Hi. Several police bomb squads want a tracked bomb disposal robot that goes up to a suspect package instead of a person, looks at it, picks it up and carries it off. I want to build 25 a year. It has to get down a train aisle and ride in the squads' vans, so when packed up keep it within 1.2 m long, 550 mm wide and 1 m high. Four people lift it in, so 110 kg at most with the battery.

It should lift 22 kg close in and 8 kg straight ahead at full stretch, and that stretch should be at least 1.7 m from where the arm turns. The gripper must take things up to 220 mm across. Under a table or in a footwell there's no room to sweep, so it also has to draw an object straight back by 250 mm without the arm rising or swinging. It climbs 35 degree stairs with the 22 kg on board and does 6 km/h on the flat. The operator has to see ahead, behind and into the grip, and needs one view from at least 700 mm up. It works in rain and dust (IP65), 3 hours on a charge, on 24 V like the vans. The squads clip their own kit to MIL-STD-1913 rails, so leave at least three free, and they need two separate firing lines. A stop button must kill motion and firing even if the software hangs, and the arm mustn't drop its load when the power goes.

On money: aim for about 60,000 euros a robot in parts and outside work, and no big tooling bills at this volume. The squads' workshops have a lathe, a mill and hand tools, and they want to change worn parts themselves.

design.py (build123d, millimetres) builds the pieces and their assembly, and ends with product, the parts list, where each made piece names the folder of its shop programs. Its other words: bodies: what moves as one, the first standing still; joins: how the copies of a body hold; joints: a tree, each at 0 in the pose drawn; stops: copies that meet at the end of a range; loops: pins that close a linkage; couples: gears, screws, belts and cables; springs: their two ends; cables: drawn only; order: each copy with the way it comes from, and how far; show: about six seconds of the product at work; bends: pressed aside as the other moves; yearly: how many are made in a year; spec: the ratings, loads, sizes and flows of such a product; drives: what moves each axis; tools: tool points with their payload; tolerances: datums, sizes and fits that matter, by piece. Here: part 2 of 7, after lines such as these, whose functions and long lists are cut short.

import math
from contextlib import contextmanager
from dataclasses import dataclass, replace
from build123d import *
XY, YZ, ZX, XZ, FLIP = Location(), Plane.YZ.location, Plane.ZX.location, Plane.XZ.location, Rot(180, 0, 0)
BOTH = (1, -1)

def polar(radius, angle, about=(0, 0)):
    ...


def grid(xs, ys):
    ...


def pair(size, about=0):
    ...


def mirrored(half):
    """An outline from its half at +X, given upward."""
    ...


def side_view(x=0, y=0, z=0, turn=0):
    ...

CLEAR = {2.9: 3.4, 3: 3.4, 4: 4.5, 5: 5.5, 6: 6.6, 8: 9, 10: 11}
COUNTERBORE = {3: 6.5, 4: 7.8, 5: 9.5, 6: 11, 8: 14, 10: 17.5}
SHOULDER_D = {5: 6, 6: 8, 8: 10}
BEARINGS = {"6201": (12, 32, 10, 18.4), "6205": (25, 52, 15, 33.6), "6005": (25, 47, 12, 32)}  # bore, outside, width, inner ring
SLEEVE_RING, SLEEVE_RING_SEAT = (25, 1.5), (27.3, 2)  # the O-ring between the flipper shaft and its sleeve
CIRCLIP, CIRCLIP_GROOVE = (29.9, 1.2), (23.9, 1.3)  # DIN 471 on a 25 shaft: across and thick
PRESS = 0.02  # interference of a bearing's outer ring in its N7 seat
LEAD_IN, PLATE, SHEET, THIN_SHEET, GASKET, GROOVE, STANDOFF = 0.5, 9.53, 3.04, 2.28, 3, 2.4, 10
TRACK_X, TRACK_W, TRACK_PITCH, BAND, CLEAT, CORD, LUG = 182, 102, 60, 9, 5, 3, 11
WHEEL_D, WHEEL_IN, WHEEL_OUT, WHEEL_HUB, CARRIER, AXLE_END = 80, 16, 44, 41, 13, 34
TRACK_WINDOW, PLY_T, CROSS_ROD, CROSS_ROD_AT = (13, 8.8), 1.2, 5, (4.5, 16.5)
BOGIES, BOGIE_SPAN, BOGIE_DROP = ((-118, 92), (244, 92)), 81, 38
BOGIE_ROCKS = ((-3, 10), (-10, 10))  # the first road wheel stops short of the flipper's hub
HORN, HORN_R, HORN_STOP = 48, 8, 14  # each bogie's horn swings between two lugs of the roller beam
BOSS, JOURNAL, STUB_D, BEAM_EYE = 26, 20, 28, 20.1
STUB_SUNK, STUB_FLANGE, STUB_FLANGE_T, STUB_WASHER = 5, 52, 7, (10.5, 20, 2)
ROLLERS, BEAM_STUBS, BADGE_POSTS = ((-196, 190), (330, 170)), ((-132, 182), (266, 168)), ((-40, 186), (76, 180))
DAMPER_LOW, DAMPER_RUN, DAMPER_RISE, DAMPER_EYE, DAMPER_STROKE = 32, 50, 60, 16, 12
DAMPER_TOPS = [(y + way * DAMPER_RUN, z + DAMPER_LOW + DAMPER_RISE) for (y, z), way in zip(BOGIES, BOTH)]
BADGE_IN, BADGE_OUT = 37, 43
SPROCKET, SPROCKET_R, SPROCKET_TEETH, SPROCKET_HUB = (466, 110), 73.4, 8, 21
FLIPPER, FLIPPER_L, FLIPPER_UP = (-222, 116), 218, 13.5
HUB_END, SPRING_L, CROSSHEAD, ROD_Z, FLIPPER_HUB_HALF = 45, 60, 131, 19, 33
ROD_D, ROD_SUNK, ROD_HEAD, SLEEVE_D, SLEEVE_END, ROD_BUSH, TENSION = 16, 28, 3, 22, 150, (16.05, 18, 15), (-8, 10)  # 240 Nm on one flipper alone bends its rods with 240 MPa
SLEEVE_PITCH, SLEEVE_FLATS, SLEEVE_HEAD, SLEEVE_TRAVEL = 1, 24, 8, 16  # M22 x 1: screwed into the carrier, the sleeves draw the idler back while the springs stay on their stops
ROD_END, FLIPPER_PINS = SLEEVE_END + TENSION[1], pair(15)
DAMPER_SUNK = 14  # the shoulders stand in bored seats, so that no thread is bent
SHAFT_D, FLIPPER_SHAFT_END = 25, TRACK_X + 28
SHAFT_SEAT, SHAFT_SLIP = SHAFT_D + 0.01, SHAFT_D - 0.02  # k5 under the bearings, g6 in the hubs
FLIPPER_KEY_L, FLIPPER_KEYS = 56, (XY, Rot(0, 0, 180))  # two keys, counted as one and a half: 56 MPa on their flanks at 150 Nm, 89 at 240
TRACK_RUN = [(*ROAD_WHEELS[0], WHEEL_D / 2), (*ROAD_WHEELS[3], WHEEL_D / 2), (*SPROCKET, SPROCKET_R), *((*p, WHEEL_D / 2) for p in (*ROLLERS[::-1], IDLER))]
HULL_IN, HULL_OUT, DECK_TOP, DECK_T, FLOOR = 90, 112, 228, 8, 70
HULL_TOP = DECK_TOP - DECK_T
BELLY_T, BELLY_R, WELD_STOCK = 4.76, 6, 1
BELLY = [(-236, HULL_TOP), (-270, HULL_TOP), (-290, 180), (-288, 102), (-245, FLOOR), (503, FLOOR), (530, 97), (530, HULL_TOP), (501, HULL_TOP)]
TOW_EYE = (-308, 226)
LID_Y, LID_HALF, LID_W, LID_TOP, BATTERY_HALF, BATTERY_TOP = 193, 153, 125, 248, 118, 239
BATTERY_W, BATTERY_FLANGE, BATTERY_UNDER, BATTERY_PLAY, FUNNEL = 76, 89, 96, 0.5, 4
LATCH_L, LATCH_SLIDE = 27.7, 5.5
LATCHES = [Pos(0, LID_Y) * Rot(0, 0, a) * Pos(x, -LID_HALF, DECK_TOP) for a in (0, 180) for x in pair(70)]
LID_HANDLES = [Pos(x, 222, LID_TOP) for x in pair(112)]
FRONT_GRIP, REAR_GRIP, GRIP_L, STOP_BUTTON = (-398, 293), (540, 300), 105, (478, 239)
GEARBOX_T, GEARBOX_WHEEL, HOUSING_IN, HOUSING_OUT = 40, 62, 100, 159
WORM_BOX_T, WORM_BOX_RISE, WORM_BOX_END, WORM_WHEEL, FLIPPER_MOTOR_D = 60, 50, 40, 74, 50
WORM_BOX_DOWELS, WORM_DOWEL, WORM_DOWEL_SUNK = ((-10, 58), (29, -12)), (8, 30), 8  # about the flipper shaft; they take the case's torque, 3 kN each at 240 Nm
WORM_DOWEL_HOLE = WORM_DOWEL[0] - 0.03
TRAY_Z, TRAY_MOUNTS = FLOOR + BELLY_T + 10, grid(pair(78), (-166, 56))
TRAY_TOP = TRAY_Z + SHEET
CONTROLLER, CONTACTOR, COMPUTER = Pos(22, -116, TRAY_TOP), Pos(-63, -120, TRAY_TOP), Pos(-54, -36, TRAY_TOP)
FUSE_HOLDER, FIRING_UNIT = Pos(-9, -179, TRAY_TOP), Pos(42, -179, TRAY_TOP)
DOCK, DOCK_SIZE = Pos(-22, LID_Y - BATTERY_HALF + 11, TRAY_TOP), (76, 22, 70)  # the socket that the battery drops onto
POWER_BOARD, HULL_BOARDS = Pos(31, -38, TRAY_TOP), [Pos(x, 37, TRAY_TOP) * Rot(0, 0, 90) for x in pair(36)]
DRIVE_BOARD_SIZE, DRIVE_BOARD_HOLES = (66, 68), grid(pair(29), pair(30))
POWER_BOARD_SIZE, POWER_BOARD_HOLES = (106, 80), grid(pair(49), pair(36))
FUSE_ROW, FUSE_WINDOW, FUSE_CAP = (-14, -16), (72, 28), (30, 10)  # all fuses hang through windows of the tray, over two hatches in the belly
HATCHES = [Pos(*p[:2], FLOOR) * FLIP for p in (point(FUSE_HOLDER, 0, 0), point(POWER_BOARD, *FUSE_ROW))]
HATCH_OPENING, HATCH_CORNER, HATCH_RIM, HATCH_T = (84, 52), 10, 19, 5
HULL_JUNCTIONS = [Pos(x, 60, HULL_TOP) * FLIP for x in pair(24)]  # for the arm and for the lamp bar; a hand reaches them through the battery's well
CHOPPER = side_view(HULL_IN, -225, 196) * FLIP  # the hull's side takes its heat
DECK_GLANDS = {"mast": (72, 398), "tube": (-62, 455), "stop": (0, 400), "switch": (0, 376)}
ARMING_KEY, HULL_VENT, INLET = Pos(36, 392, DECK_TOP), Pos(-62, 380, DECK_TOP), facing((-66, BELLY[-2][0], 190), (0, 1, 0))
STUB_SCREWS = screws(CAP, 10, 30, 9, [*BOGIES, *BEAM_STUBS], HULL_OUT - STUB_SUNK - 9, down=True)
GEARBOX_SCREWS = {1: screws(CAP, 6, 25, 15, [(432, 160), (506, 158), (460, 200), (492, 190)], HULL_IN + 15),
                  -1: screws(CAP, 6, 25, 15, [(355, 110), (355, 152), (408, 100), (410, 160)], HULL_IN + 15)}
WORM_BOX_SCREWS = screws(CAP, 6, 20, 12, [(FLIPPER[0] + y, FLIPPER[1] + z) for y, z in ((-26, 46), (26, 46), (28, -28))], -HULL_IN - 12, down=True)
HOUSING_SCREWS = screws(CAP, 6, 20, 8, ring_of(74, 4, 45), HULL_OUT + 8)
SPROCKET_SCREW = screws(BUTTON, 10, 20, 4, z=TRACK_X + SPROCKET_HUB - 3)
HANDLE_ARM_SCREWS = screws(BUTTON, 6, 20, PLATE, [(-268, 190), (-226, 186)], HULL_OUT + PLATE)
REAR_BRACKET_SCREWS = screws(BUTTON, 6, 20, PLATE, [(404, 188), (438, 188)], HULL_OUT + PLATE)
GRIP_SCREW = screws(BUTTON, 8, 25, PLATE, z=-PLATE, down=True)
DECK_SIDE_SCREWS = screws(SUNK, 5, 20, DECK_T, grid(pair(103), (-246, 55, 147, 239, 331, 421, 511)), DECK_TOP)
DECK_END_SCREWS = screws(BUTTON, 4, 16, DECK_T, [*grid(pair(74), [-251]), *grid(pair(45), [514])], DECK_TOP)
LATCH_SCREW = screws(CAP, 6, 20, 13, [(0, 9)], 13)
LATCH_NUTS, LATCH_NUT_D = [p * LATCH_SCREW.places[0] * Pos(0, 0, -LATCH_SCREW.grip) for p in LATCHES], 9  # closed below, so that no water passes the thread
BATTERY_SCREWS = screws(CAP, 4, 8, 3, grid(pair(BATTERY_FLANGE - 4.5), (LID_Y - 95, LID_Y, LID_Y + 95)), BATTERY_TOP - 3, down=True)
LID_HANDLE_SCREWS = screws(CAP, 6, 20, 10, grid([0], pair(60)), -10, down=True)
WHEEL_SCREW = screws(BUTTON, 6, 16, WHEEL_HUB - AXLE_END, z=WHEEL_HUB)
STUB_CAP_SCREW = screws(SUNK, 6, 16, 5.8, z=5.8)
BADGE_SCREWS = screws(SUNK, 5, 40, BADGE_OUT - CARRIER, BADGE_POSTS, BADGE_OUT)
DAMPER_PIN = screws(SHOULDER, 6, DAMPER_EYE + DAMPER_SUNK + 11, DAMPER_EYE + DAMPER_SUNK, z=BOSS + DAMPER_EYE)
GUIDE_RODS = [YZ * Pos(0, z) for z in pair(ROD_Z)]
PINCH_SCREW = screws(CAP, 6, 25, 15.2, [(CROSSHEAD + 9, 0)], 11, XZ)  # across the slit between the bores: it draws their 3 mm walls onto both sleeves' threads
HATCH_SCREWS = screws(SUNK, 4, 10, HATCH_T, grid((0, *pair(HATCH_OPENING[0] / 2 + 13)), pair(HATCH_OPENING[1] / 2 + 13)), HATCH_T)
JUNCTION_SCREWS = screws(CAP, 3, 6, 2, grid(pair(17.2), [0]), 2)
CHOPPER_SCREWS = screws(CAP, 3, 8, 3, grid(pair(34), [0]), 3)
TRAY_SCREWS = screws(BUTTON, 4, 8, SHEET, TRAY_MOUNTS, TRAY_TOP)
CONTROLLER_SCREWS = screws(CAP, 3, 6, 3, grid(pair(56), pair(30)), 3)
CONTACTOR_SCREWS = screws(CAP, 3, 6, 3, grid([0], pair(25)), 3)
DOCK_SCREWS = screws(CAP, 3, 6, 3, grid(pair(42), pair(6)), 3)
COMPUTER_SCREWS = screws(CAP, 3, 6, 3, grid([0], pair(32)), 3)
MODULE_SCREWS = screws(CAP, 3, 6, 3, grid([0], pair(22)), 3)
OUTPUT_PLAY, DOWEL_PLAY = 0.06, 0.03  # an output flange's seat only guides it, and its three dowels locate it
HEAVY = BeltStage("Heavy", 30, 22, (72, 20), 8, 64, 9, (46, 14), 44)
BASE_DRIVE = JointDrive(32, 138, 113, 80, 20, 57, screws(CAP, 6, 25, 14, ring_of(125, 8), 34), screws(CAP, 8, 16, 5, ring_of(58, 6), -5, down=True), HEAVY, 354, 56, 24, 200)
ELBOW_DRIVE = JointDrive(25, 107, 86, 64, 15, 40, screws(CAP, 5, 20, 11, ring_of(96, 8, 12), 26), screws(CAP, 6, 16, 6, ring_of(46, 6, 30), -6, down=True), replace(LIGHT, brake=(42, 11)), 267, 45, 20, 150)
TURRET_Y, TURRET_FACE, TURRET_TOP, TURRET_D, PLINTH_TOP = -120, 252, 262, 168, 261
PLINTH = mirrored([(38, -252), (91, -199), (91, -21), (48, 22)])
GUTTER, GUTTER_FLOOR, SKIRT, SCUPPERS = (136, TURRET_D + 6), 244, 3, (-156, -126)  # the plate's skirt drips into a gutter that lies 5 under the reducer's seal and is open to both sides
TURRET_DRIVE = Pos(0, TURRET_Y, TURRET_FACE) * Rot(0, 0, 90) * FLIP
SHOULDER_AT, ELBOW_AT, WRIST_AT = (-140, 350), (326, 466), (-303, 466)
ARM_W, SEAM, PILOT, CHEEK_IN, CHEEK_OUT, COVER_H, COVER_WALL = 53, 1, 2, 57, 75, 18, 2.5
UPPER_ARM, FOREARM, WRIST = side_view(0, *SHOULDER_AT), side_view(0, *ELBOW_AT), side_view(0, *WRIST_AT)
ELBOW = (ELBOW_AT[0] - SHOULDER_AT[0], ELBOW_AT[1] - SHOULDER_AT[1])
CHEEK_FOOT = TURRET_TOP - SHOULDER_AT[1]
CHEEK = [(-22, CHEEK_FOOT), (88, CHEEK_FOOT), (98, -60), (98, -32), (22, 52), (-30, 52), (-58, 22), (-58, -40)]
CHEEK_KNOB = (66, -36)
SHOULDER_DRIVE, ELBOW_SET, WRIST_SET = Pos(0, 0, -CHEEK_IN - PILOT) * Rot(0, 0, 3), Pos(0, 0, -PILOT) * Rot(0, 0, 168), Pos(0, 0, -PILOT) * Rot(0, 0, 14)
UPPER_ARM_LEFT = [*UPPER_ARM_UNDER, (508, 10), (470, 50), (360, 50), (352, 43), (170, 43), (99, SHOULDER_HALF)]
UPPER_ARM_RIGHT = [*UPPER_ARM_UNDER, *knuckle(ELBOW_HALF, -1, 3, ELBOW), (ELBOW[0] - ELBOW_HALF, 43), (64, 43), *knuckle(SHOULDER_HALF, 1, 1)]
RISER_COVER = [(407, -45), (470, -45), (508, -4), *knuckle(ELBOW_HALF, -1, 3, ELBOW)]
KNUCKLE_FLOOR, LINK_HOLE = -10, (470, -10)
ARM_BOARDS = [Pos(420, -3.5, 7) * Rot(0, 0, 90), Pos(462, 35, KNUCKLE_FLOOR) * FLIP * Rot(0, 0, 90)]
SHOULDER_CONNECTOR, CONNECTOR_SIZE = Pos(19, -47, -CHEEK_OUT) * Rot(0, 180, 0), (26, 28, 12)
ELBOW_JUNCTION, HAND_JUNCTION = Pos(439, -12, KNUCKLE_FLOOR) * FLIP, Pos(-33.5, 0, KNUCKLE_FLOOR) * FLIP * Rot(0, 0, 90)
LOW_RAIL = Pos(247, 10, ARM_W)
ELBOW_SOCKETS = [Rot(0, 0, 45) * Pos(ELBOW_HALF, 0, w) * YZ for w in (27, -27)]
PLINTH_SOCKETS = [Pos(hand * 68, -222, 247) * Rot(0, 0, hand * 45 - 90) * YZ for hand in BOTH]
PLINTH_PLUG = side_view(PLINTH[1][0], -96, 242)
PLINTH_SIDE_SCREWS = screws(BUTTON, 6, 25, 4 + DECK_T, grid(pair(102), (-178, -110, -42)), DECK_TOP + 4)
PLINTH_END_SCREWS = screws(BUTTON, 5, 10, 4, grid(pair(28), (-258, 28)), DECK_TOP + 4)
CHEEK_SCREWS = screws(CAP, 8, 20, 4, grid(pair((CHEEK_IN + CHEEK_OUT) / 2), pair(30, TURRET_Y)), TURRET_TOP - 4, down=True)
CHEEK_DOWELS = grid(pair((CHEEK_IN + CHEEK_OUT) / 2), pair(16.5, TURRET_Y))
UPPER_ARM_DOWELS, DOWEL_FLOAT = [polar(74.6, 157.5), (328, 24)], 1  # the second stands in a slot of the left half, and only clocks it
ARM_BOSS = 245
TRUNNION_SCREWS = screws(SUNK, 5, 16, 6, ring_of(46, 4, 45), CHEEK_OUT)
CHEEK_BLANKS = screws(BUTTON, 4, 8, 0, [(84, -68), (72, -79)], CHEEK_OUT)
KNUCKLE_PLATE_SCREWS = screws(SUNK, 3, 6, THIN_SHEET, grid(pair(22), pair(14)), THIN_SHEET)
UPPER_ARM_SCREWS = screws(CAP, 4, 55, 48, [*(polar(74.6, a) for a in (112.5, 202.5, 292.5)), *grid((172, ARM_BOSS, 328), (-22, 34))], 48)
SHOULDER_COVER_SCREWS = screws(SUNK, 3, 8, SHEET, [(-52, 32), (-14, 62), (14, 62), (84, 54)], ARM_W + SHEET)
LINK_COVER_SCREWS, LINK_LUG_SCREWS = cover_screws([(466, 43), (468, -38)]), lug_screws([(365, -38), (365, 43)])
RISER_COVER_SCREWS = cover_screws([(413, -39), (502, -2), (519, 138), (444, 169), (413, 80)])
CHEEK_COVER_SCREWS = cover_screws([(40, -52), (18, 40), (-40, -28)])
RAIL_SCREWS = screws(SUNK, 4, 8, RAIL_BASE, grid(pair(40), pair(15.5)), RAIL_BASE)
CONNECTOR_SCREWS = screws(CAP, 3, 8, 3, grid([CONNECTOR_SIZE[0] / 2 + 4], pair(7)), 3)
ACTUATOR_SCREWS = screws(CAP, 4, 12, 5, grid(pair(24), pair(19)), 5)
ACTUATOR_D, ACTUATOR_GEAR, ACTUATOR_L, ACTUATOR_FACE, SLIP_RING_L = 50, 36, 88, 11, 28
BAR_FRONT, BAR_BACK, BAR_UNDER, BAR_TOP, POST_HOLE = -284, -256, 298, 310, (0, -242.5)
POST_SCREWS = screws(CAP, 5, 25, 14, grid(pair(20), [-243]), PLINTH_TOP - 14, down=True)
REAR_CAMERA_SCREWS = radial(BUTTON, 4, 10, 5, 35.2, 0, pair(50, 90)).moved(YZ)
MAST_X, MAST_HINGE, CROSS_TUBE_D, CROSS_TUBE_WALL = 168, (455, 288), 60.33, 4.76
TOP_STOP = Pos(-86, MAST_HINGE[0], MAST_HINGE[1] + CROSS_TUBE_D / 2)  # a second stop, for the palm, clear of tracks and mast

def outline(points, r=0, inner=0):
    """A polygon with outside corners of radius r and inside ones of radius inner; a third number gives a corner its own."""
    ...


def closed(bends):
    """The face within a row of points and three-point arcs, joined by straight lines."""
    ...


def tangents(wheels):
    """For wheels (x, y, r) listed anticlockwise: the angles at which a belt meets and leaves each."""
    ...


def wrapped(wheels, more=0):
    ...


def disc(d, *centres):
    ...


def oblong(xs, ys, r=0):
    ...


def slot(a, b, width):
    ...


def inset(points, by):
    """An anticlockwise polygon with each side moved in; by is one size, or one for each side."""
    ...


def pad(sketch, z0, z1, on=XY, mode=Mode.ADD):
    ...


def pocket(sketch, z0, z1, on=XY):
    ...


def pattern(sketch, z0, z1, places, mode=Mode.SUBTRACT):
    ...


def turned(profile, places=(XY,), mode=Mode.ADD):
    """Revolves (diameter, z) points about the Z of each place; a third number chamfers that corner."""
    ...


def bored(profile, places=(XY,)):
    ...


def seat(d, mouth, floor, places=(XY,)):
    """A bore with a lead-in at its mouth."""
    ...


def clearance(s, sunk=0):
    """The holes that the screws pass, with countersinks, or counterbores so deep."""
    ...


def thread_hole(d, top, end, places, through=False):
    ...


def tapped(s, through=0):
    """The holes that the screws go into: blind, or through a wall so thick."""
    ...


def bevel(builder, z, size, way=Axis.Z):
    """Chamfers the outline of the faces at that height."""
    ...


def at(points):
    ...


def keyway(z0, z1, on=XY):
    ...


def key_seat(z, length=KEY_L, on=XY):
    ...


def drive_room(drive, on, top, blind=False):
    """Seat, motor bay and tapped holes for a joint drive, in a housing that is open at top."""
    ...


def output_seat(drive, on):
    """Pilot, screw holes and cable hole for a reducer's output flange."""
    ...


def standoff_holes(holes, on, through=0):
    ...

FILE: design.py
# ---- Hull


def hull_side(hand, finished=True):
    """One side, drawn as a left one. Its top edge, seats and outside holes are cut after welding, in line through the hull."""
    top = [(537, HULL_TOP, 0)] if finished else [(537, HULL_TOP + WELD_STOCK, 0), (-256, HULL_TOP + WELD_STOCK), (-270, HULL_TOP)]
    low, high = FLOOR + 10, HULL_TOP - 18
    rear = [(412, low), (412, 146), (390, 172), (390, high)] if hand > 0 else [(342, low), (342, high)]
    with BuildPart() as side:
        pad(outline([(-252, 64), (509, 64), (537, 92), *top, (-277, HULL_TOP), (-303, 253, 18), (-335, 236, 18), (-326, 208), (-312, 196), (-312, 108)], 8, 7), HULL_IN, HULL_OUT)
        pocket(outline([(-282, 205), (-282, 270), (-350, 270), (-350, 160)], 10), HULL_IN + 12, HULL_OUT)  # room for a shackle
        bored([(22, HULL_IN), (18, HULL_IN + 2), (18, HULL_OUT)], at([TOW_EYE]))
        pocket(slot((-302, 122), (-302, 182), 12), HULL_IN, HULL_IN + 3)
        pocket(outline([(-185, 118), (-96, 118), (-86, low), (58, low), (58, high), (-102, high), (-112, 157), (-185, 157)], 10, 10), HULL_IN, HULL_OUT - 4)
        pocket(outline([(66, low), (212, low), (222, 118), (266, 118), (276, low), *rear, (298, high), (288, 142), (244, 142), (234, high), (66, high)], 10, 10), HULL_IN, HULL_OUT - 4)
        if hand < 0:
            pocket(oblong((452, 516), (154, high), 10) + oblong((366, 396), (low, 176), 10), HULL_IN, HULL_OUT - 4)
        else:
            pocket(oblong((-276, -194), (148, 176), 10), HULL_IN, HULL_OUT - 4)
        bored([(STUB_WASHER[1] + 1, 10), (STUB_WASHER[1] + 1, -STUB_WASHER[2]), (CLEAR[10], -STUB_WASHER[2]), (CLEAR[10], -20)], STUB_SCREWS.places)
        pocket(disc(41, FLIPPER), HULL_IN, HULL_OUT)
        clearance(GEARBOX_SCREWS[hand], 7)
        if hand < 0:
            clearance(WORM_BOX_SCREWS.handed(-1), 11)
        else:
            tapped(CHOPPER_SCREWS.moved(CHOPPER).seen_from(YZ))
        if finished and hand < 0:
            pocket(disc(WORM_DOWEL_HOLE, *WORM_BOX_DOWELS), HULL_IN, HULL_OUT, Pos(*FLIPPER))
        if finished:
            seat(BEARINGS["6005"][1] - PRESS, HULL_OUT, HULL_IN + 3, at([FLIPPER]))
            seat(60, HULL_OUT, HULL_IN, at([SPROCKET]))
            seat(STUB_D, HULL_OUT, HULL_OUT - STUB_SUNK, at([*BOGIES, *BEAM_STUBS]))
            for s in (HOUSING_SCREWS.moved(Pos(*SPROCKET)), HANDLE_ARM_SCREWS, REAR_BRACKET_SCREWS, DECK_SIDE_SCREWS.seen_from(YZ), PLINTH_SIDE_SCREWS.seen_from(YZ)):
                tapped(s)
    return side.part


def make_hull_side_left():
    return hull_side(1)


def other_hand(piece):
    with BuildPart() as other:
        add(mirror(piece, Plane.XY, mode=Mode.PRIVATE))
    return other.part


def make_hull_side_right():
    return other_hand(hull_side(-1))


def make_belly():
    inside = inset([*BELLY, (BELLY[-1][0], 150), (BELLY[0][0], 150)], [BELLY_T] * (len(BELLY) - 1) + [0, 0, 0])[:len(BELLY)]
    bent = lambda line, r: [(*p, r if 0 < k < len(line) - 1 else 0) for k, p in enumerate(line)]
    with BuildPart() as belly:
        pad(outline(bent(BELLY, BELLY_R + BELLY_T) + bent(inside, BELLY_R)[::-1]), -HULL_IN, HULL_IN, YZ)
        tapped(DECK_END_SCREWS, BELLY_T)
        pocket(disc(4, *TRAY_MOUNTS), FLOOR, FLOOR + BELLY_T)
        thread_hole(16, 0, -BELLY_T, [INLET], True)
        pattern(hatch_line(0), -BELLY_T, 0, HATCHES)
        for place in HATCHES:
            tapped(HATCH_SCREWS.moved(place), BELLY_T)
    return belly.part


def hatch_line(more):
    return oblong(*(pair(size / 2 + more) for size in HATCH_OPENING), HATCH_CORNER + more)


def make_hatch():
    with BuildPart() as hatch:
        pad(oblong(*(pair(size / 2 + HATCH_RIM) for size in HATCH_OPENING), 6), 0, HATCH_T)
        bevel(hatch, HATCH_T, 1)
        pocket(hatch_line(7), 0, GROOVE)
        clearance(HATCH_SCREWS)
    return hatch.part


def make_hatch_gasket():
    with BuildPart() as gasket:
        pad(hatch_line(6), 0, GASKET)
        pocket(hatch_line(1.5), 0, GASKET)
    return gasket.part


def keel(more=0):
    """The part of the plinth that reaches down into the hull, about the turret drive."""
    return wrapped([(0, 0, 76), (BASE_DRIVE.centres + 24, -24, 11), (BASE_DRIVE.centres + 24, 24, 11)], more)


def deck_seal(more):
    """The line of the deck's gasket, inside all its screws."""
    return oblong(pair(HULL_IN + 3 + more), (-241 - more, 505 + more), 7 + more)


def lid_seal(more):
    return oblong(pair(BATTERY_FLANGE + 5.5 + more), pair(BATTERY_HALF + 5.5 + more, LID_Y), 13 + more)


def make_deck():
    with BuildPart() as deck:
        pad(oblong(pair(HULL_OUT), (-268, 532), 6), DECK_TOP - DECK_T, DECK_TOP)
        bevel(deck, DECK_TOP, 3)
        pocket(keel(1), 0, 60, TURRET_DRIVE)
        pocket(oblong(pair(BATTERY_W + BATTERY_PLAY), pair(BATTERY_HALF + BATTERY_PLAY, LID_Y), 10), HULL_TOP, DECK_TOP)  # guides the battery onto its socket
        for xs, ys in (((4, 86), (414, 498)), ((-48, -4), (414, 498)), ((-86, -14), (350, 406)), ((-86, -42), (-44, 34)), ((42, 86), (-44, 34)), ((-86, 86), (-234, -204))):
            pocket(oblong(xs, ys, 10), HULL_TOP, DECK_TOP - 4)
        pocket(deck_seal(3.25) - deck_seal(-3.25), HULL_TOP, HULL_TOP + GROOVE)
        for s in (DECK_SIDE_SCREWS, DECK_END_SCREWS, PLINTH_SIDE_SCREWS):
            clearance(s)
        tapped(PLINTH_END_SCREWS, DECK_T)
        pattern(disc(LATCH_NUT_D), -DECK_T, 0, LATCH_NUTS)
        for place in HULL_JUNCTIONS:
            tapped(JUNCTION_SCREWS.moved(place))
        thread_hole(12, 0, -DECK_T, [HULL_VENT, *(Pos(*p, DECK_TOP) for p in DECK_GLANDS.values())], True)
        thread_hole(16, 0, -DECK_T, [ARMING_KEY], True)
    return deck.part


def make_deck_gasket():
    with BuildPart() as gasket:
        pad(deck_seal(2.25), 0, GASKET)
        pocket(deck_seal(-2.25), 0, GASKET)
    return gasket.part


def make_lid_gasket():
    with BuildPart() as gasket:
        pad(lid_seal(2.25), 0, GASKET)
        pocket(lid_seal(-2.25), 0, GASKET)
    return gasket.part


def make_battery_lid():
    with BuildPart() as lid:
        pad(outline(mirrored([(LID_W - 6, LID_Y - LID_HALF), (LID_W, LID_Y - LID_HALF + 6), (LID_W, LID_Y + LID_HALF - 6), (LID_W - 6, LID_Y + LID_HALF)])), DECK_TOP, LID_TOP)
        bevel(lid, LID_TOP, 2)
        pocket(lid_seal(3), DECK_TOP, DECK_TOP + GROOVE)
        pocket(oblong(pair(BATTERY_FLANGE + BATTERY_PLAY), pair(BATTERY_HALF + BATTERY_PLAY, LID_Y), 10), DECK_TOP, BATTERY_TOP)
        for hand in BOTH:
            pocket(oblong(pair(BATTERY_W + 2), (LID_Y + hand * 4, LID_Y + hand * BATTERY_HALF), 10), BATTERY_TOP, LID_TOP - 4)
            pocket(slot(*grid(pair(28), [LID_Y + hand * (LID_HALF - 14)]), 20), DECK_TOP, LID_TOP - 4)
            for ys in ((72, 140), (184, 260), (304, 314)):
                pocket(slot(*grid([hand * (LID_W - 13)], ys), 20), DECK_TOP, LID_TOP - 4)
        pocket(disc(6.5, *grid(pair(LID_W - 13), pair(LID_HALF - 12, LID_Y))), DECK_TOP, LID_TOP)
        pattern(oblong(pair(28), (-10, LATCH_L - LATCH_SLIDE + 0.5), 4.2), 0, 30, LATCHES)
        pattern(oblong(pair(28), (-10, 28), 4.2), 10, 30, LATCHES)
        tapped(BATTERY_SCREWS)
        for place in LID_HANDLES:
            clearance(LID_HANDLE_SCREWS.moved(place), 10)
    return lid.part


def make_latch():
    """With its screw eased by half a turn, it slides off the lid's ledge and stays on the deck."""
    travel = grid([0], pair(LATCH_SLIDE / 2, LATCH_SCREW.places[0].position.Y + LATCH_SLIDE / 2))
    with BuildPart() as latch:
        pad(oblong(pair(27.7), (0, LATCH_L), 4.2), 10, LID_TOP - DECK_TOP + 1)
        bevel(latch, LID_TOP - DECK_TOP + 1, 1.5)
        pad(oblong(pair(27.7), (0, LATCH_L - LATCH_SLIDE), 4.2), 0.5, 10)
        pad(oblong(pair(23), (0, 4)), 0, 0.5)  # the heel that it tips over
        pocket(slot(*travel, CLEAR[6]), 0, LATCH_SCREW.grip)
        pocket(slot(*travel, COUNTERBORE[6]), LATCH_SCREW.grip, 30)
    return latch.part


def make_tray():
    with BuildPart() as tray:
        pad(outline([(-86, -175), (-28, -175), (-28, -207), (86, -207), (86, 100), (-86, 100)], 6, 3), TRAY_Z, TRAY_TOP)
        clearance(TRAY_SCREWS)
        pocket(oblong(pair(FUSE_CAP[0] / 2 + 1), pair(FUSE_CAP[0] / 2 + 1), 3), -SHEET, 0, FUSE_HOLDER)
        pocket(oblong(*(pair(size / 2, middle) for size, middle in zip(FUSE_WINDOW, FUSE_ROW)), 3), -SHEET, 0, POWER_BOARD)
        for s in (CONTROLLER_SCREWS.moved(CONTROLLER), CONTACTOR_SCREWS.moved(CONTACTOR), COMPUTER_SCREWS.moved(COMPUTER), DOCK_SCREWS.moved(DOCK), MODULE_SCREWS.moved(FUSE_HOLDER), MODULE_SCREWS.moved(FIRING_UNIT)):
            tapped(s, SHEET)
        standoff_holes(POWER_BOARD_HOLES, POWER_BOARD, SHEET)
        for place in HULL_BOARDS:
            standoff_holes(DRIVE_BOARD_HOLES, place, SHEET)
    return tray.part


def circuit_board(size, holes):
    with BuildPart() as board:
        pad(oblong(pair(size[0] / 2), pair(size[1] / 2)), 0, 1.6)
        pocket(disc(3.2, *holes), 0, 1.6)
    return board.part


def make_power_board():
    return circuit_board(POWER_BOARD_SIZE, POWER_BOARD_HOLES)


def make_drive_board():
    return circuit_board(DRIVE_BOARD_SIZE, DRIVE_BOARD_HOLES)


def make_handle_arm():
    with BuildPart() as arm:
        pad(outline([(-212, 172), (-212, 214), (-262, 230), (-346, 263), (-400, 320, 16), (-425, 290, 16), (-318, 204), (-282, 172)], 6, 12), 0, PLATE)
        clearance(HANDLE_ARM_SCREWS.moved(Pos(0, 0, -HULL_OUT)))
        clearance(GRIP_SCREW.moved(Pos(*FRONT_GRIP, PLATE)))
    return arm.part


def make_grip():
    with BuildPart() as grip:
        turned([(0, 0), (28, 0, 0.5), (28, GRIP_L - 7), (34, GRIP_L - 7, 1), (34, GRIP_L, 1.5), (0, GRIP_L)])
        seat(20, GRIP_L, GRIP_L - 60)
        tapped(GRIP_SCREW)
    return grip.part


def rear_bracket(mast_side):
    with BuildPart() as bracket:
        pad(outline([(392, 174), (452, 174), (452, 212), (494, 222), (506, 266), (562, 284, 14), (554, 320, 14), (490, 316), (470, 324), (424, 324), (418, 270), (392, 212)], 6, 8), 0, PLATE)
        clearance(REAR_BRACKET_SCREWS.moved(Pos(0, 0, -HULL_OUT)))
        clearance(GRIP_SCREW.moved(Pos(*REAR_GRIP, PLATE)))
        pocket(disc(16.2, STOP_BUTTON), 0, PLATE)
        if mast_side:
            pocket(disc(ACTUATOR_D + 0.5, MAST_HINGE), 0, PLATE)
            tapped(ACTUATOR_SCREWS.moved(Pos(*MAST_HINGE, PLATE)), PLATE)
    return bracket.part


def make_rear_bracket_left():
    return rear_bracket(True)


def make_rear_bracket_right():
    return rear_bracket(False)


CROSS_TUBE_HOLES = [Pos(0, *MAST_HINGE), Pos(*DECK_GLANDS["tube"], MAST_HINGE[1]) * FLIP]  # for the cables


def make_cross_tube():
    with BuildPart() as tube:
        pad(disc(CROSS_TUBE_D), -HULL_OUT, HULL_OUT)
        pocket(disc(CROSS_TUBE_D - 2 * CROSS_TUBE_WALL), -HULL_OUT, HULL_OUT)
        thread_hole(16, 1, -8, [side_view(0, *MAST_HINGE).inverse() * TOP_STOP], True)
        pattern(disc(13), 0, CROSS_TUBE_D, [side_view(0, *MAST_HINGE).inverse() * p for p in CROSS_TUBE_HOLES])
        tapped(REAR_CAMERA_SCREWS.seen_from(YZ), 7)
    return tube.part


# ---- Running gear; Z points outward from the middle of the track


def make_stub():
    """Its flange is drawn against the hull's side and takes the bending; the spigot only locates it."""
    face, shoulder = HULL_OUT - TRACK_X, -JOURNAL - 0.1
    root = face - STUB_SUNK + 0.2
    with BuildPart() as stub:
        turned([(0, root), (STUB_D - 0.03, root, 0.5), (STUB_D - 0.03, face), (STUB_FLANGE, face, 0.3), (STUB_FLANGE, face + 3), (STUB_D - 0.03, face + STUB_FLANGE_T + 3),
                (STUB_D - 0.03, shoulder, 0.5), (19.95, shoulder), (19.95, -shoulder, 0.5), (0, -shoulder)])
        tapped(replace(STUB_SCREWS, places=(Pos(0, 0, root - STUB_SCREWS.grip) * FLIP,)))
        tapped(STUB_CAP_SCREW.moved(Pos(0, 0, -shoulder)))
    return stub.part


def make_stub_cap():
    with BuildPart() as cap:
        turned([(0, 0), (STUB_D, 0, 0.3), (STUB_D, STUB_CAP_SCREW.grip, 0.3), (0, STUB_CAP_SCREW.grip)])
        clearance(STUB_CAP_SCREW)
    return cap.part


def wheel_bearing_seats(centres):
    _, outside, width, _ = BEARINGS["6201"]
    pocket(disc(27, *centres), -CARRIER, CARRIER)
    for hand in BOTH:
        seat(outside - PRESS, hand * CARRIER, hand * (CARRIER - width), at(centres))


def stub_eyes(d, centres):
    for hand in BOTH:
        pocket(disc(STUB_D + 1, *centres), hand * JOURNAL, hand * BOSS)
        seat(d, hand * JOURNAL, 0, at(centres))


def damper_seats(centres):
    thread_hole(DAMPER_PIN.d, BOSS, -BOSS, at(centres), True)
    for hand in BOTH:
        seat(SHOULDER_D[DAMPER_PIN.d], hand * BOSS, hand * (BOSS - DAMPER_SUNK), at(centres))


def make_bogie():
    axles = grid(pair(BOGIE_SPAN), [-BOGIE_DROP])
    with BuildPart() as bogie:
        pad(outline(mirrored([(0, -22), (BOGIE_SPAN + 12, -BOGIE_DROP - 28, 19), (BOGIE_SPAN + 28, -BOGIE_DROP + 10, 19), (40, 4), (HORN_R, DAMPER_LOW + 6), (HORN_R, HORN + HORN_R, HORN_R - 0.01)]), 6, 10), -BOSS, BOSS)
        for hand in BOTH:
            pocket(oblong(pair(20), (DAMPER_LOW + 10, HORN + 20)), hand * CARRIER, hand * BOSS)
            pocket(disc(WHEEL_D + 8, *axles), hand * CARRIER, hand * BOSS)
        pocket(disc(18, *grid(pair(BOGIE_SPAN - 26), [16 - BOGIE_DROP])), -CARRIER, CARRIER)
        damper_seats([(0, DAMPER_LOW)])
        wheel_bearing_seats(axles)
        stub_eyes(23, [(0, 0)])
    return bogie.part


def make_roller_beam():
    (front, high), (rear, low), half, lugs = *ROLLERS, 23, []
    edge = lambda y, side: (y, high + (low - high) * (y - front) / (rear - front) + side * half)
    for (y, z), rocks in zip(BOGIES, BOGIE_ROCKS):
        for way, rock in zip((-1, 1), rocks[::-1]):
            face, tip = polar(HORN, 90 + rock, (y, z))[0] + way * HORN_R, z + HORN - 5
            lugs += [edge(face, -1), (face, tip), (face + way * (HORN_STOP - 5), tip), edge(face + way * (HORN_STOP + 5), -1)][::way]
    ends = [(*edge(y, side), half - 1) for y, side in ((rear + half, -1), (rear + half, 1), (front - half, 1), (front - half, -1))]
    with BuildPart() as beam:
        pad(outline([*lugs, *ends], 2, 6.6), -BOSS, BOSS)
        for hand in BOTH:
            pocket(outline([(front, 100), (rear, 100), edge(rear, -1), edge(front, -1)]), hand * CARRIER, hand * BOSS)
            pocket(disc(WHEEL_D + 8, *ROLLERS), hand * CARRIER, hand * BOSS)
            pocket(oblong((DAMPER_TOPS[0][0] + 10, DAMPER_TOPS[1][0] - 10), (120, 240)), hand * CARRIER, hand * BOSS)
        damper_seats(DAMPER_TOPS)
        for a, b in (((-16, 183), (52, 181)), ((100, 179), (166, 176))):
            pocket(slot(a, b, 32), -BOSS, BOSS)
        for ys in ((BEAM_STUBS[0][0] + 19, DAMPER_TOPS[0][0] - 9), (DAMPER_TOPS[1][0] + 9, BEAM_STUBS[1][0] - 19)):
            pocket(oblong(ys, pair(BOSS - 6), 7), edge(ys[0], -1)[1] + 7, 230, Rot(-90, 0, 0))  # under the track
            pocket(disc(6.5, *grid([sum(ys) / 2], pair(BOSS - 9.5))), 120, 230, Rot(-90, 0, 0))  # drains
        wheel_bearing_seats(ROLLERS)
        stub_eyes(BEAM_EYE, BEAM_STUBS)
        tapped(BADGE_SCREWS, 2 * CARRIER)
    return beam.part


def make_badge_plate_left():
    with BuildPart() as plate:
        pad(outline([(-56, 140), (-12, 124), (2, 132), (44, 130), (52, 124), (92, 144), (90, 212), (64, 214), (56, 208), (-12, 212), (-20, 218), (-58, 208)], 3, 4.2), BADGE_IN, BADGE_OUT)
        pocket(closed([[(-22, 184), (17, 197), (56, 180)], [(56, 180), (60, 170), (56, 160)], [(56, 160), (17, 147), (-22, 164)], [(-22, 164), (-26, 174), (-22, 184)]]), BADGE_OUT - 1, BADGE_OUT)
        for y, low, high in ((-50, 146, 202), (-42, 143, 176), (-34, 140, 176), (68, 140, 170), (76, 144, 170), (85, 148, 204)):
            pocket(slot((y, low), (y, high), 3), BADGE_OUT - 1, BADGE_OUT)
        clearance(BADGE_SCREWS)
    return plate.part


def make_badge_plate_right():
    return other_hand(make_badge_plate_left())


def make_wheel():
    window = closed([[polar(33, a) for a in (-30, 0, 30)], [polar(33, 30), polar(8, 120, polar(25, 30)), polar(17, 30)],
                     [polar(17, a) for a in (30, 0, -30)], [polar(17, -30), polar(8, -120, polar(25, -30)), polar(33, -30)]])
    with BuildPart() as wheel:
        turned([(0, CARRIER), (17, CARRIER), (17, WHEEL_IN), (WHEEL_D, WHEEL_IN, 1), (WHEEL_D, WHEEL_OUT, 1), (WHEEL_D - 8, WHEEL_OUT), (WHEEL_D - 8, WHEEL_OUT - 8), (26, WHEEL_OUT - 8), (26, WHEEL_HUB), (0, WHEEL_HUB)])
        pattern(window, CARRIER, WHEEL_OUT, [Rot(0, 0, a) for a in (30, 150, 270)])
        seat(12, CARRIER, AXLE_END)
        clearance(WHEEL_SCREW)
    return wheel.part


def make_axle():
    collar = CARRIER - BEARINGS["6201"][2]
    half = [(15.5, collar), (12.01, collar), (12.01, CARRIER), (11.97, CARRIER + 1), (11.97, AXLE_END, 0.5), (0, AXLE_END)]
    with BuildPart() as axle:
        turned([(p[0], -p[1], *p[2:]) for p in half[::-1]] + half)
        for hand in BOTH:
            tapped(WHEEL_SCREW.handed(hand))
    return axle.part


def make_sprocket():
    tooth = outline([(SPROCKET_R - 3, -11), (SPROCKET_R + 8, -4, 2), (SPROCKET_R + 8, 4, 2), (SPROCKET_R - 3, 11)])
    notch = outline([(SPROCKET_R + 2, -12), (SPROCKET_R + 2, 12), (SPROCKET_R - LUG - 1, 6, 4.2), (SPROCKET_R - LUG - 1, -6, 4.2)])  # for the track's guide lugs
    with BuildPart() as sprocket:
        pad(disc(2 * SPROCKET_R), -8, 8)
        pattern(tooth, -8, 8, [Rot(0, 0, 360 * k / SPROCKET_TEETH) for k in range(SPROCKET_TEETH)], Mode.ADD)
        fillet([e for e in sprocket.edges().filter_by(Axis.Z) if e.center().length < SPROCKET_R + 0.1], 4.2)
        pattern(notch, -8, 8, [Rot(0, 0, 360 * (k + 0.5) / SPROCKET_TEETH) for k in range(SPROCKET_TEETH)])
        pad(disc(122), 8, SPROCKET_HUB)
        pad(disc(44), -SPROCKET_HUB, -8)
        bevel(sprocket, SPROCKET_HUB, 2)
        pattern(wrapped([(29, 0, 6.6), (41, 0, 13)]), -SPROCKET_HUB, SPROCKET_HUB, [Rot(0, 0, a) for a in range(30, 360, 60)])
        pocket(disc(36), SPROCKET_HUB - 6, SPROCKET_HUB)
        seat(SHAFT_D, -SPROCKET_HUB, SPROCKET_HUB)
        keyway(-SPROCKET_HUB, SPROCKET_HUB)
    return sprocket.part


SPROCKET_KEYS = (HULL_IN - GEARBOX_T / 2, TRACK_X - 3.5)
SPROCKET_BEARINGS = (HOUSING_IN, HOUSING_OUT - 22)


def make_sprocket_shaft(grooved=True):
    start, end = HULL_IN - GEARBOX_T + 1, TRACK_X + SPROCKET_HUB - 7
    inner, outer = SPROCKET_BEARINGS[0] + BEARINGS["6205"][2], SPROCKET_BEARINGS[1]
    with BuildPart() as shaft:
        turned([(0, start), (SHAFT_SLIP, start, 1), (SHAFT_SLIP, inner - 16), (SHAFT_SEAT, inner - 15), (SHAFT_SEAT, inner), (31, inner), (31, outer),
                (SHAFT_SEAT, outer), (SHAFT_SEAT, outer + 15), (SHAFT_SLIP, outer + 16), (SHAFT_SLIP, end, 0.5), (0, end)])
        for z in SPROCKET_KEYS:
            key_seat(z)
        tapped(SPROCKET_SCREW)
        if grooved:
            pocket(disc(CIRCLIP[0]) - disc(CIRCLIP_GROOVE[0]), SPROCKET_BEARINGS[0] - CIRCLIP_GROOVE[1], SPROCKET_BEARINGS[0])
    return shaft.part


def make_sprocket_housing():
    with BuildPart() as housing:
        turned([(46, HOUSING_IN), (59.97, HOUSING_IN, 0.5), (59.97, HULL_OUT), (86, HULL_OUT, 0.5), (86, HULL_OUT + 8, 0.5), (62, HULL_OUT + 8), (62, HOUSING_OUT, 1), (46, HOUSING_OUT)])
        seat(BEARINGS["6205"][1] - PRESS, HOUSING_IN, SPROCKET_BEARINGS[0] + BEARINGS["6205"][2])
        seat(BEARINGS["6205"][1] - PRESS, HOUSING_OUT, SPROCKET_BEARINGS[1])
        clearance(HOUSING_SCREWS)
    return housing.part


def shaft_sleeve(start, end):
    with BuildPart() as sleeve:
        turned([(SHAFT_D + 0.03, start, 0.3), (32, start, 0.5), (32, end, 0.5), (SHAFT_D + 0.03, end, 0.3)])
    return sleeve.part


def make_seal_sleeve():
    return shaft_sleeve(SPROCKET_BEARINGS[1] + BEARINGS["6205"][2], TRACK_X - SPROCKET_HUB)


def make_flipper_sleeve():  # takes the side thrust from hub to bearing, and its inner end is faced to suit the welded hull
    end = TRACK_X - FLIPPER_HUB_HALF
    with BuildPart() as sleeve:
        add(shaft_sleeve(HULL_IN + 3 + BEARINGS["6005"][2], end))
        seat(SLEEVE_RING_SEAT[0], end, end - SLEEVE_RING_SEAT[1])  # the hub's face shuts the O-ring in
    return sleeve.part


FLIPPER_KEY = WORM_BOX_T / 2 - HULL_IN

def flipper_shaft_profile():
    """Tight only under its two bearings, with a taper at each end and step."""
    start, end = HULL_IN + 3, HULL_IN + 3 + BEARINGS["6005"][2]
    half = [(SHAFT_SLIP, start - 1), (SHAFT_SEAT, start), (SHAFT_SEAT, end), (SHAFT_SLIP, end + 1), (SHAFT_SLIP, FLIPPER_SHAFT_END - 2), (SHAFT_D - 0.55, FLIPPER_SHAFT_END)]
    return [(d, -z) for d, z in half[::-1]] + half


def make_flipper_shaft():
    with BuildPart() as shaft:
        turned([(0, -FLIPPER_SHAFT_END), *flipper_shaft_profile(), (0, FLIPPER_SHAFT_END)])
        for side in FLIPPER_KEYS:
            key_seat(FLIPPER_KEY, FLIPPER_KEY_L, side)
        pocket(disc(8, *((0, hand * TRACK_X + z) for hand in BOTH for z in FLIPPER_PINS)), -SHAFT_D, SHAFT_D, XZ)
    return shaft.part


def make_flipper_hub():
    with BuildPart() as hub:
        pad(outline([(-19, -19, 18.9), (12, -19), (24, -15), (HUB_END, -15, 1), (HUB_END, 15, 1), (24, 15), (12, 19), (-19, 19, 18.9)], 10, 10), -FLIPPER_HUB_HALF, FLIPPER_HUB_HALF)
        seat(SHAFT_D + 0.03, -FLIPPER_HUB_HALF, FLIPPER_SHAFT_END - TRACK_X + 1)
        pocket(disc(8, *grid([0], FLIPPER_PINS)), -20, 20, XZ)
        seat(ROD_D, HUB_END, HUB_END - ROD_SUNK, GUIDE_RODS)
    return hub.part


def make_guide_rod():
    root, head = HUB_END - ROD_SUNK, SLEEVE_D - 2
    with BuildPart() as rod:
        turned([(0, root), (ROD_D + 0.03, root, 1), (ROD_D + 0.03, HUB_END), (ROD_D, HUB_END + 1), (ROD_D, ROD_END), (head, ROD_END), (head, ROD_END + ROD_HEAD, 0.5), (0, ROD_END + ROD_HEAD)])
    return rod.part


SLEEVE_TAPPED = SLEEVE_END + SLEEVE_TRAVEL + 2 * SLEEVE_PITCH


def make_idler_carrier(threaded=True):
    with BuildPart() as carrier:
        pad(outline([(CROSSHEAD, -14, 2), (FLIPPER_L - 38, -14), (FLIPPER_L - 14, -22), (FLIPPER_L + 22, -22, 21.9), (FLIPPER_L + 22, 22, 21.9), (FLIPPER_L - 14, 22), (FLIPPER_L - 38, 14), (CROSSHEAD, 14, 2)], 10, 10), -FLIPPER_HUB_HALF, FLIPPER_HUB_HALF)
        for hand in BOTH:
            pocket(disc(WHEEL_D + 6, (FLIPPER_L, 0)), hand * CARRIER, hand * FLIPPER_HUB_HALF)
        wheel_bearing_seats([(FLIPPER_L, 0)])
        pattern(disc(SLEEVE_D - SLEEVE_PITCH), CROSSHEAD, ROD_END + ROD_HEAD - TENSION[0], GUIDE_RODS)
        pocket(slot(*grid([0], pair(ROD_Z)), 8.4), CROSSHEAD, CROSSHEAD + 34, YZ)  # the slit of the pinch
        clearance(PINCH_SCREW, 4)
        tapped(PINCH_SCREW, 10)
        if threaded:
            pattern(disc(SLEEVE_D), CROSSHEAD, SLEEVE_TAPPED, GUIDE_RODS)
    return carrier.part


def make_spring_sleeve(flats=True):
    start, head, corners = HUB_END + SPRING_L, HUB_END + SPRING_L + SLEEVE_HEAD, 27
    with BuildPart() as sleeve:
        turned([(ROD_BUSH[1], start, 0.3), (corners, start, 1), (corners, head, 1), (SLEEVE_D, head), (SLEEVE_D, SLEEVE_END, 0.7), (ROD_BUSH[1], SLEEVE_END)])
        if flats:
            pocket(disc(corners + 2) - hexagon(SLEEVE_FLATS), start, head)
    return sleeve.part


def track_stations(shift=0):
    """A frame at each half pitch of the track, X outward from its inner face; the first lies shift past where it meets the sprocket."""
    wheels, legs = TRACK_RUN[2:] + TRACK_RUN[:2], []
    for (x, y, r), (a, b), ahead in zip(wheels, tangents(wheels), wheels[1:] + wheels[:1]):
        legs.append((math.radians(b - a) * (r + CORD), lambda s, x=x, y=y, r=r, a=a: Pos(x, y) * Rot(0, 0, a + math.degrees(s / (r + CORD))) * Pos(r, 0)))
        legs.append((math.dist(polar(r, b, (x, y)), polar(ahead[2], b, ahead[:2])), lambda s, x=x, y=y, r=r, b=b: Pos(x, y) * Rot(0, 0, b) * Pos(r, s)))
    length = sum(leg for leg, _ in legs)
    count, stations = 2 * round(length / TRACK_PITCH), []
    for s in ((length * k / count + shift) % length for k in range(count)):
        for leg, frame in legs:
            if s < leg:
                stations.append(frame(s))
                break
            s -= leg
    return stations


def make_track_carcass():
    """A cord ply on each side of the windows takes the pull; a cross rod at each end of a window takes the sprocket's tooth and rim."""
    with BuildPart() as carcass:
        pad(wrapped(TRACK_RUN, CORD + PLY_T / 2), 2 - TRACK_W / 2, TRACK_W / 2 - 2)
        pocket(wrapped(TRACK_RUN, CORD - PLY_T / 2), -TRACK_W / 2, TRACK_W / 2)
        pocket(wrapped(TRACK_RUN, BAND), *pair(TRACK_WINDOW[1] + 2))
        pattern(oblong(pair(CROSS_ROD / 2, CROSS_ROD_AT[0]), pair(CROSS_ROD / 2)), *pair(TRACK_W / 2 + 1), [p for shift in pair(CROSS_ROD_AT[1]) for p in track_stations(shift)[::2]], Mode.ADD)  # the mould holds their ends
    return carcass.part


def track_form():
    windows, between = track_stations()[::2], track_stations()[1::2]
    cleat = lambda high: outline([(BAND - 2, -8), (BAND + high, -4), (BAND + high, 4), (BAND - 2, 8)])
    with BuildPart() as track:
        pad(wrapped(TRACK_RUN, BAND), -TRACK_W / 2, TRACK_W / 2)
        pocket(wrapped(TRACK_RUN), -TRACK_W / 2, TRACK_W / 2)
        pattern(cleat(CLEAT), -TRACK_W / 2, TRACK_W / 2, between, Mode.ADD)
        for hand in BOTH:
            pattern(cleat(CLEAT), *sorted((hand * 30, hand * TRACK_W / 2)), windows, Mode.ADD)
        pattern(outline([(2, -9), (2, 9), (-LUG, 3), (-LUG, -3)]), 1 - WHEEL_IN, WHEEL_IN - 1, between, Mode.ADD)
        pattern(oblong((-4, BAND + 1), pair(TRACK_WINDOW[0])), *pair(TRACK_WINDOW[1]), windows)
    return track.part


def make_track():
    with BuildPart() as track:
        add(track_form())
        add(make_track_carcass(), mode=Mode.SUBTRACT)
    return track.part


# ---- Turret and arm


def make_plinth():
    with BuildPart() as plinth:
        pad(outline(PLINTH, 5), DECK_TOP, PLINTH_TOP)
        bevel(plinth, PLINTH_TOP, 2)
        pad(outline(inset(PLINTH, [-2, -19, -8, -12, -8, -19, -2, -12]), 6), DECK_TOP, DECK_TOP + 4)
        pad(keel(), TURRET_FACE - DECK_TOP, BASE_DRIVE.ledge, TURRET_DRIVE)
        pocket(disc(GUTTER[1]), -12, PILOT + SEAM, TURRET_DRIVE)
        pocket(disc(GUTTER[1]) - disc(GUTTER[0]), 0, TURRET_FACE - GUTTER_FLOOR, TURRET_DRIVE)
        for hand in BOTH:
            pocket(oblong((hand * (GUTTER[0] / 2 + 5), hand * HULL_OUT), SCUPPERS), GUTTER_FLOOR, PLINTH_TOP)
        drive_room(BASE_DRIVE, TURRET_DRIVE, BASE_DRIVE.ledge + 1, blind=True)
        pocket(outline(mirrored([(9, -248), (9, -234), (45, -234), (78, -201), (61, -189), (26, -211)]), 7, 3), DECK_TOP, 256)  # wiring room behind the sockets
        pocket(oblong(pair(12), (-215, -180)), TURRET_FACE - BASE_DRIVE.ledge, DECK_TOP + 4)
        pocket(oblong(pair(12), (-225, -188), 7), DECK_TOP, GUTTER_FLOOR - 4)
        for hand in BOTH:
            pocket(outline([(hand * x, y) for x, y in ((84, -68), (84, -24), (44, 15), (46, -8), (56, -48))], 7), DECK_TOP, 256)
        pocket(disc(9, POST_HOLE), 250, PLINTH_TOP)
        for s in (PLINTH_SIDE_SCREWS, PLINTH_END_SCREWS):
            clearance(replace(s, grip=4))
        clearance(POST_SCREWS, 20)
        thread_hole(12, 0, -10, PLINTH_SOCKETS, True)
        thread_hole(12, 0, -8, [PLINTH_PLUG])
    return plinth.part


def make_turret_plate():
    with BuildPart() as plate:
        pad(disc(TURRET_D), TURRET_FACE - TURRET_TOP, PILOT + SKIRT)
        pocket(disc(TURRET_D - 2 * SKIRT), PILOT, PILOT + SKIRT)
        output_seat(BASE_DRIVE, XY)
        clearance(CHEEK_SCREWS.seen_from(TURRET_DRIVE), 9)
        pocket(disc(6.03, *CHEEK_DOWELS), TURRET_FACE - PILOT, TURRET_TOP, TURRET_DRIVE.inverse())
    return plate.part


def cheek_blank(hand):
    with BuildPart() as cheek:
        pad(outline(CHEEK, 5), hand * CHEEK_IN, hand * CHEEK_OUT)
        bevel(cheek, hand * CHEEK_OUT, 2)
        tapped(CHEEK_SCREWS.seen_from(UPPER_ARM))
        pocket(disc(6, *CHEEK_DOWELS), TURRET_TOP, TURRET_TOP + 10, UPPER_ARM.inverse())
    return cheek.part


def make_cheek_left():
    with BuildPart() as cheek:
        add(cheek_blank(1))
        pocket(disc(61), CHEEK_OUT - TRUNNION_SCREWS.grip, CHEEK_OUT)
        seat(31, CHEEK_OUT - TRUNNION_SCREWS.grip, CHEEK_IN)
        tapped(TRUNNION_SCREWS, 12)
        tapped(CHEEK_BLANKS)
        pocket(outline([(-50, -37), (-32, -62), (52, -62), (52, -22), (76, -22), (34, 26), (34, -28), (-50, -28)], 4.2, 4.2), CHEEK_IN, CHEEK_OUT - 8)
        thread_hole(12, CHEEK_OUT, CHEEK_IN, at([CHEEK_KNOB]), True)
    return cheek.part


def make_cheek_right():
    with BuildPart() as cheek:
        add(cheek_blank(-1))
        clearance(BASE_DRIVE.output_screws.moved(SHOULDER_DRIVE), 12)
        tapped(CHEEK_COVER_SCREWS.moved(Pos(0, 0, CHEEK_OUT)).handed(-1))
        tapped(CONNECTOR_SCREWS.moved(SHOULDER_CONNECTOR))
        pocket(disc(HEAVY.bore + 3), -CHEEK_OUT, -CHEEK_IN)
        pocket(disc(BASE_DRIVE.dowel + DOWEL_PLAY, *BASE_DRIVE.dowels), -18, 0, SHOULDER_DRIVE)
        pocket(slot((0, 0), (0, 90), BASE_DRIVE.output + OUTPUT_PLAY), -CHEEK_IN - PILOT, -CHEEK_IN)  # the output flange drops into this cradle
        pocket(slot((TURRET_Y - SHOULDER_AT[0], CHEEK_FOOT - 5), (TURRET_Y - SHOULDER_AT[0], CHEEK_FOOT + 16), 20), -CHEEK_OUT, -CHEEK_IN)
    return cheek.part


TRUNNION_BEARING = ARM_W - BEARINGS["6005"][2]  # its inner ring stands still against the load, and takes the trunnion as a g6 slip fit


def make_trunnion():
    flange = CHEEK_OUT - TRUNNION_SCREWS.grip
    with BuildPart() as trunnion:
        turned([(0, TRUNNION_BEARING), (SHAFT_SLIP, TRUNNION_BEARING, 1), (SHAFT_SLIP, ARM_W), (30.97, ARM_W, 0.5), (30.97, flange), (60, flange, 0.3), (60, CHEEK_OUT, 0.5), (0, CHEEK_OUT)])
        clearance(TRUNNION_SCREWS)
        thread_hole(8, CHEEK_OUT, CHEEK_OUT - 14, [XY])  # for a puller
    return trunnion.part


def arm_bay():
    """The middle pocket of both halves, with a boss for a screw at top and bottom."""
    boss = lambda edge, way: [(ARM_BOSS - way * 14, edge), (ARM_BOSS, edge + way * 12, 7), (ARM_BOSS + way * 14, edge)]
    return outline([(182, -26), *boss(-26, 1), (318, -26), (318, 38), *boss(38, -1), (182, 38)], 10)


def make_upper_arm_left():
    with BuildPart() as half:
        pad(outline(UPPER_ARM_LEFT, 4, 10), 0, ARM_W)
        bevel(half, ARM_W, 2)
        for room in (disc(136), outline([(0, -27), (163, -27), (163, 40), (150, 44), (96, 67), (0, 67)], 10)):
            pocket(room, 0, ARM_W - 7.5)
        pad(disc(62), TRUNNION_BEARING - 2, ARM_W - 7)
        for room in (arm_bay(), oblong((336, 364), (-26, 38), 10)):
            pocket(room, 0, ARM_W - 6)
        pocket(oblong((140, 386), (-4, 16), 7), 0, 42)  # cable way
        pocket(outline([(372, -38), (458, -38), (500, 3), (472, 31), (411, 31), (405, 43), (372, 43)], 10, 7), ARM_BOARDS[0].position.Z, ARM_W)
        pocket(oblong((416, 520), pair(14, ELBOW_SOCKETS[0].position.Z), 7), -60, -36, XZ)  # lets the elbow's socket pass
        pocket(disc(20, LINK_HOLE), 0, ARM_W)
        seat(BEARINGS["6005"][1] - PRESS, ARM_W, TRUNNION_BEARING)
        pocket(disc(41), 0, ARM_W)
        clearance(UPPER_ARM_SCREWS, 6)
        pocket(disc(4.03, UPPER_ARM_DOWELS[0]), 0, 7)
        pocket(slot(*grid(pair(DOWEL_FLOAT), [0]), 4.03), 0, 7, Pos(*UPPER_ARM_DOWELS[1]))
        for s in (SHOULDER_COVER_SCREWS, LINK_COVER_SCREWS.moved(Pos(0, 0, ARM_W)), LINK_LUG_SCREWS.moved(Pos(0, 0, ARM_W))):
            tapped(s)
        tapped(RAIL_SCREWS.moved(LOW_RAIL), 6)
        standoff_holes(DRIVE_BOARD_HOLES, ARM_BOARDS[0], ARM_BOARDS[0].position.Z)
    return half.part


def make_upper_arm_right():
    with BuildPart() as half:
        pad(outline(UPPER_ARM_RIGHT, 4, 10), -ARM_W, 0)
        pad(oblong(pair(BASE_DRIVE.motor_holes + 4, BASE_DRIVE.centres), pair(BASE_DRIVE.motor_holes + 4), 4), 50, BASE_DRIVE.ledge, SHOULDER_DRIVE)
        drive_room(BASE_DRIVE, SHOULDER_DRIVE, BASE_DRIVE.ledge + 1)
        for room in (oblong((143, 165), (-26, 38), 10), arm_bay()):
            pocket(room, 5 - ARM_W, 0)
        pocket(outline([(336, -26), (354, -26), (366, -39), (406, -39), (406, 38), (336, 38)], 10, 10), 5 - ARM_W, 0)
        pocket(outline(inset(RISER_COVER, 11), 10), -ARM_W, KNUCKLE_FLOOR)
        pocket(oblong((413, 440), (-28, 70), 10), -ARM_W, KNUCKLE_FLOOR)
        pocket(disc(20, LINK_HOLE), -ARM_W, 0)
        output_seat(ELBOW_DRIVE, Pos(*ELBOW) * ELBOW_SET)
        tapped(UPPER_ARM_SCREWS)
        pocket(disc(4, *UPPER_ARM_DOWELS), -8, 0)
        tapped(RISER_COVER_SCREWS.moved(Pos(0, 0, ARM_W)).handed(-1))
        standoff_holes(DRIVE_BOARD_HOLES, ARM_BOARDS[1])
        tapped(JUNCTION_SCREWS.moved(ELBOW_JUNCTION))
        thread_hole(12, 0, -12, [Pos(*ELBOW) * ELBOW_SOCKETS[1]], True)
    return half.part


def make_shoulder_cover():
    with BuildPart() as cover:
        pad(outline([(-68, 8), (-36, 8), (-20, 26), (66, 26), (76, 2), (94, 18), (94, 62), (40, 70), (-28, 70), (-68, 29)], 3, 3), ARM_W, ARM_W + SHEET)
        clearance(SHOULDER_COVER_SCREWS)
    return cover.part


def thin_plate(half_l, half_w, fixings):
    with BuildPart() as plate:
        pad(oblong(pair(half_l), pair(half_w), 4), 0, THIN_SHEET)
        clearance(fixings)
    return plate.part


def make_knuckle_plate():
    return thin_plate(28, 20, KNUCKLE_PLATE_SCREWS)
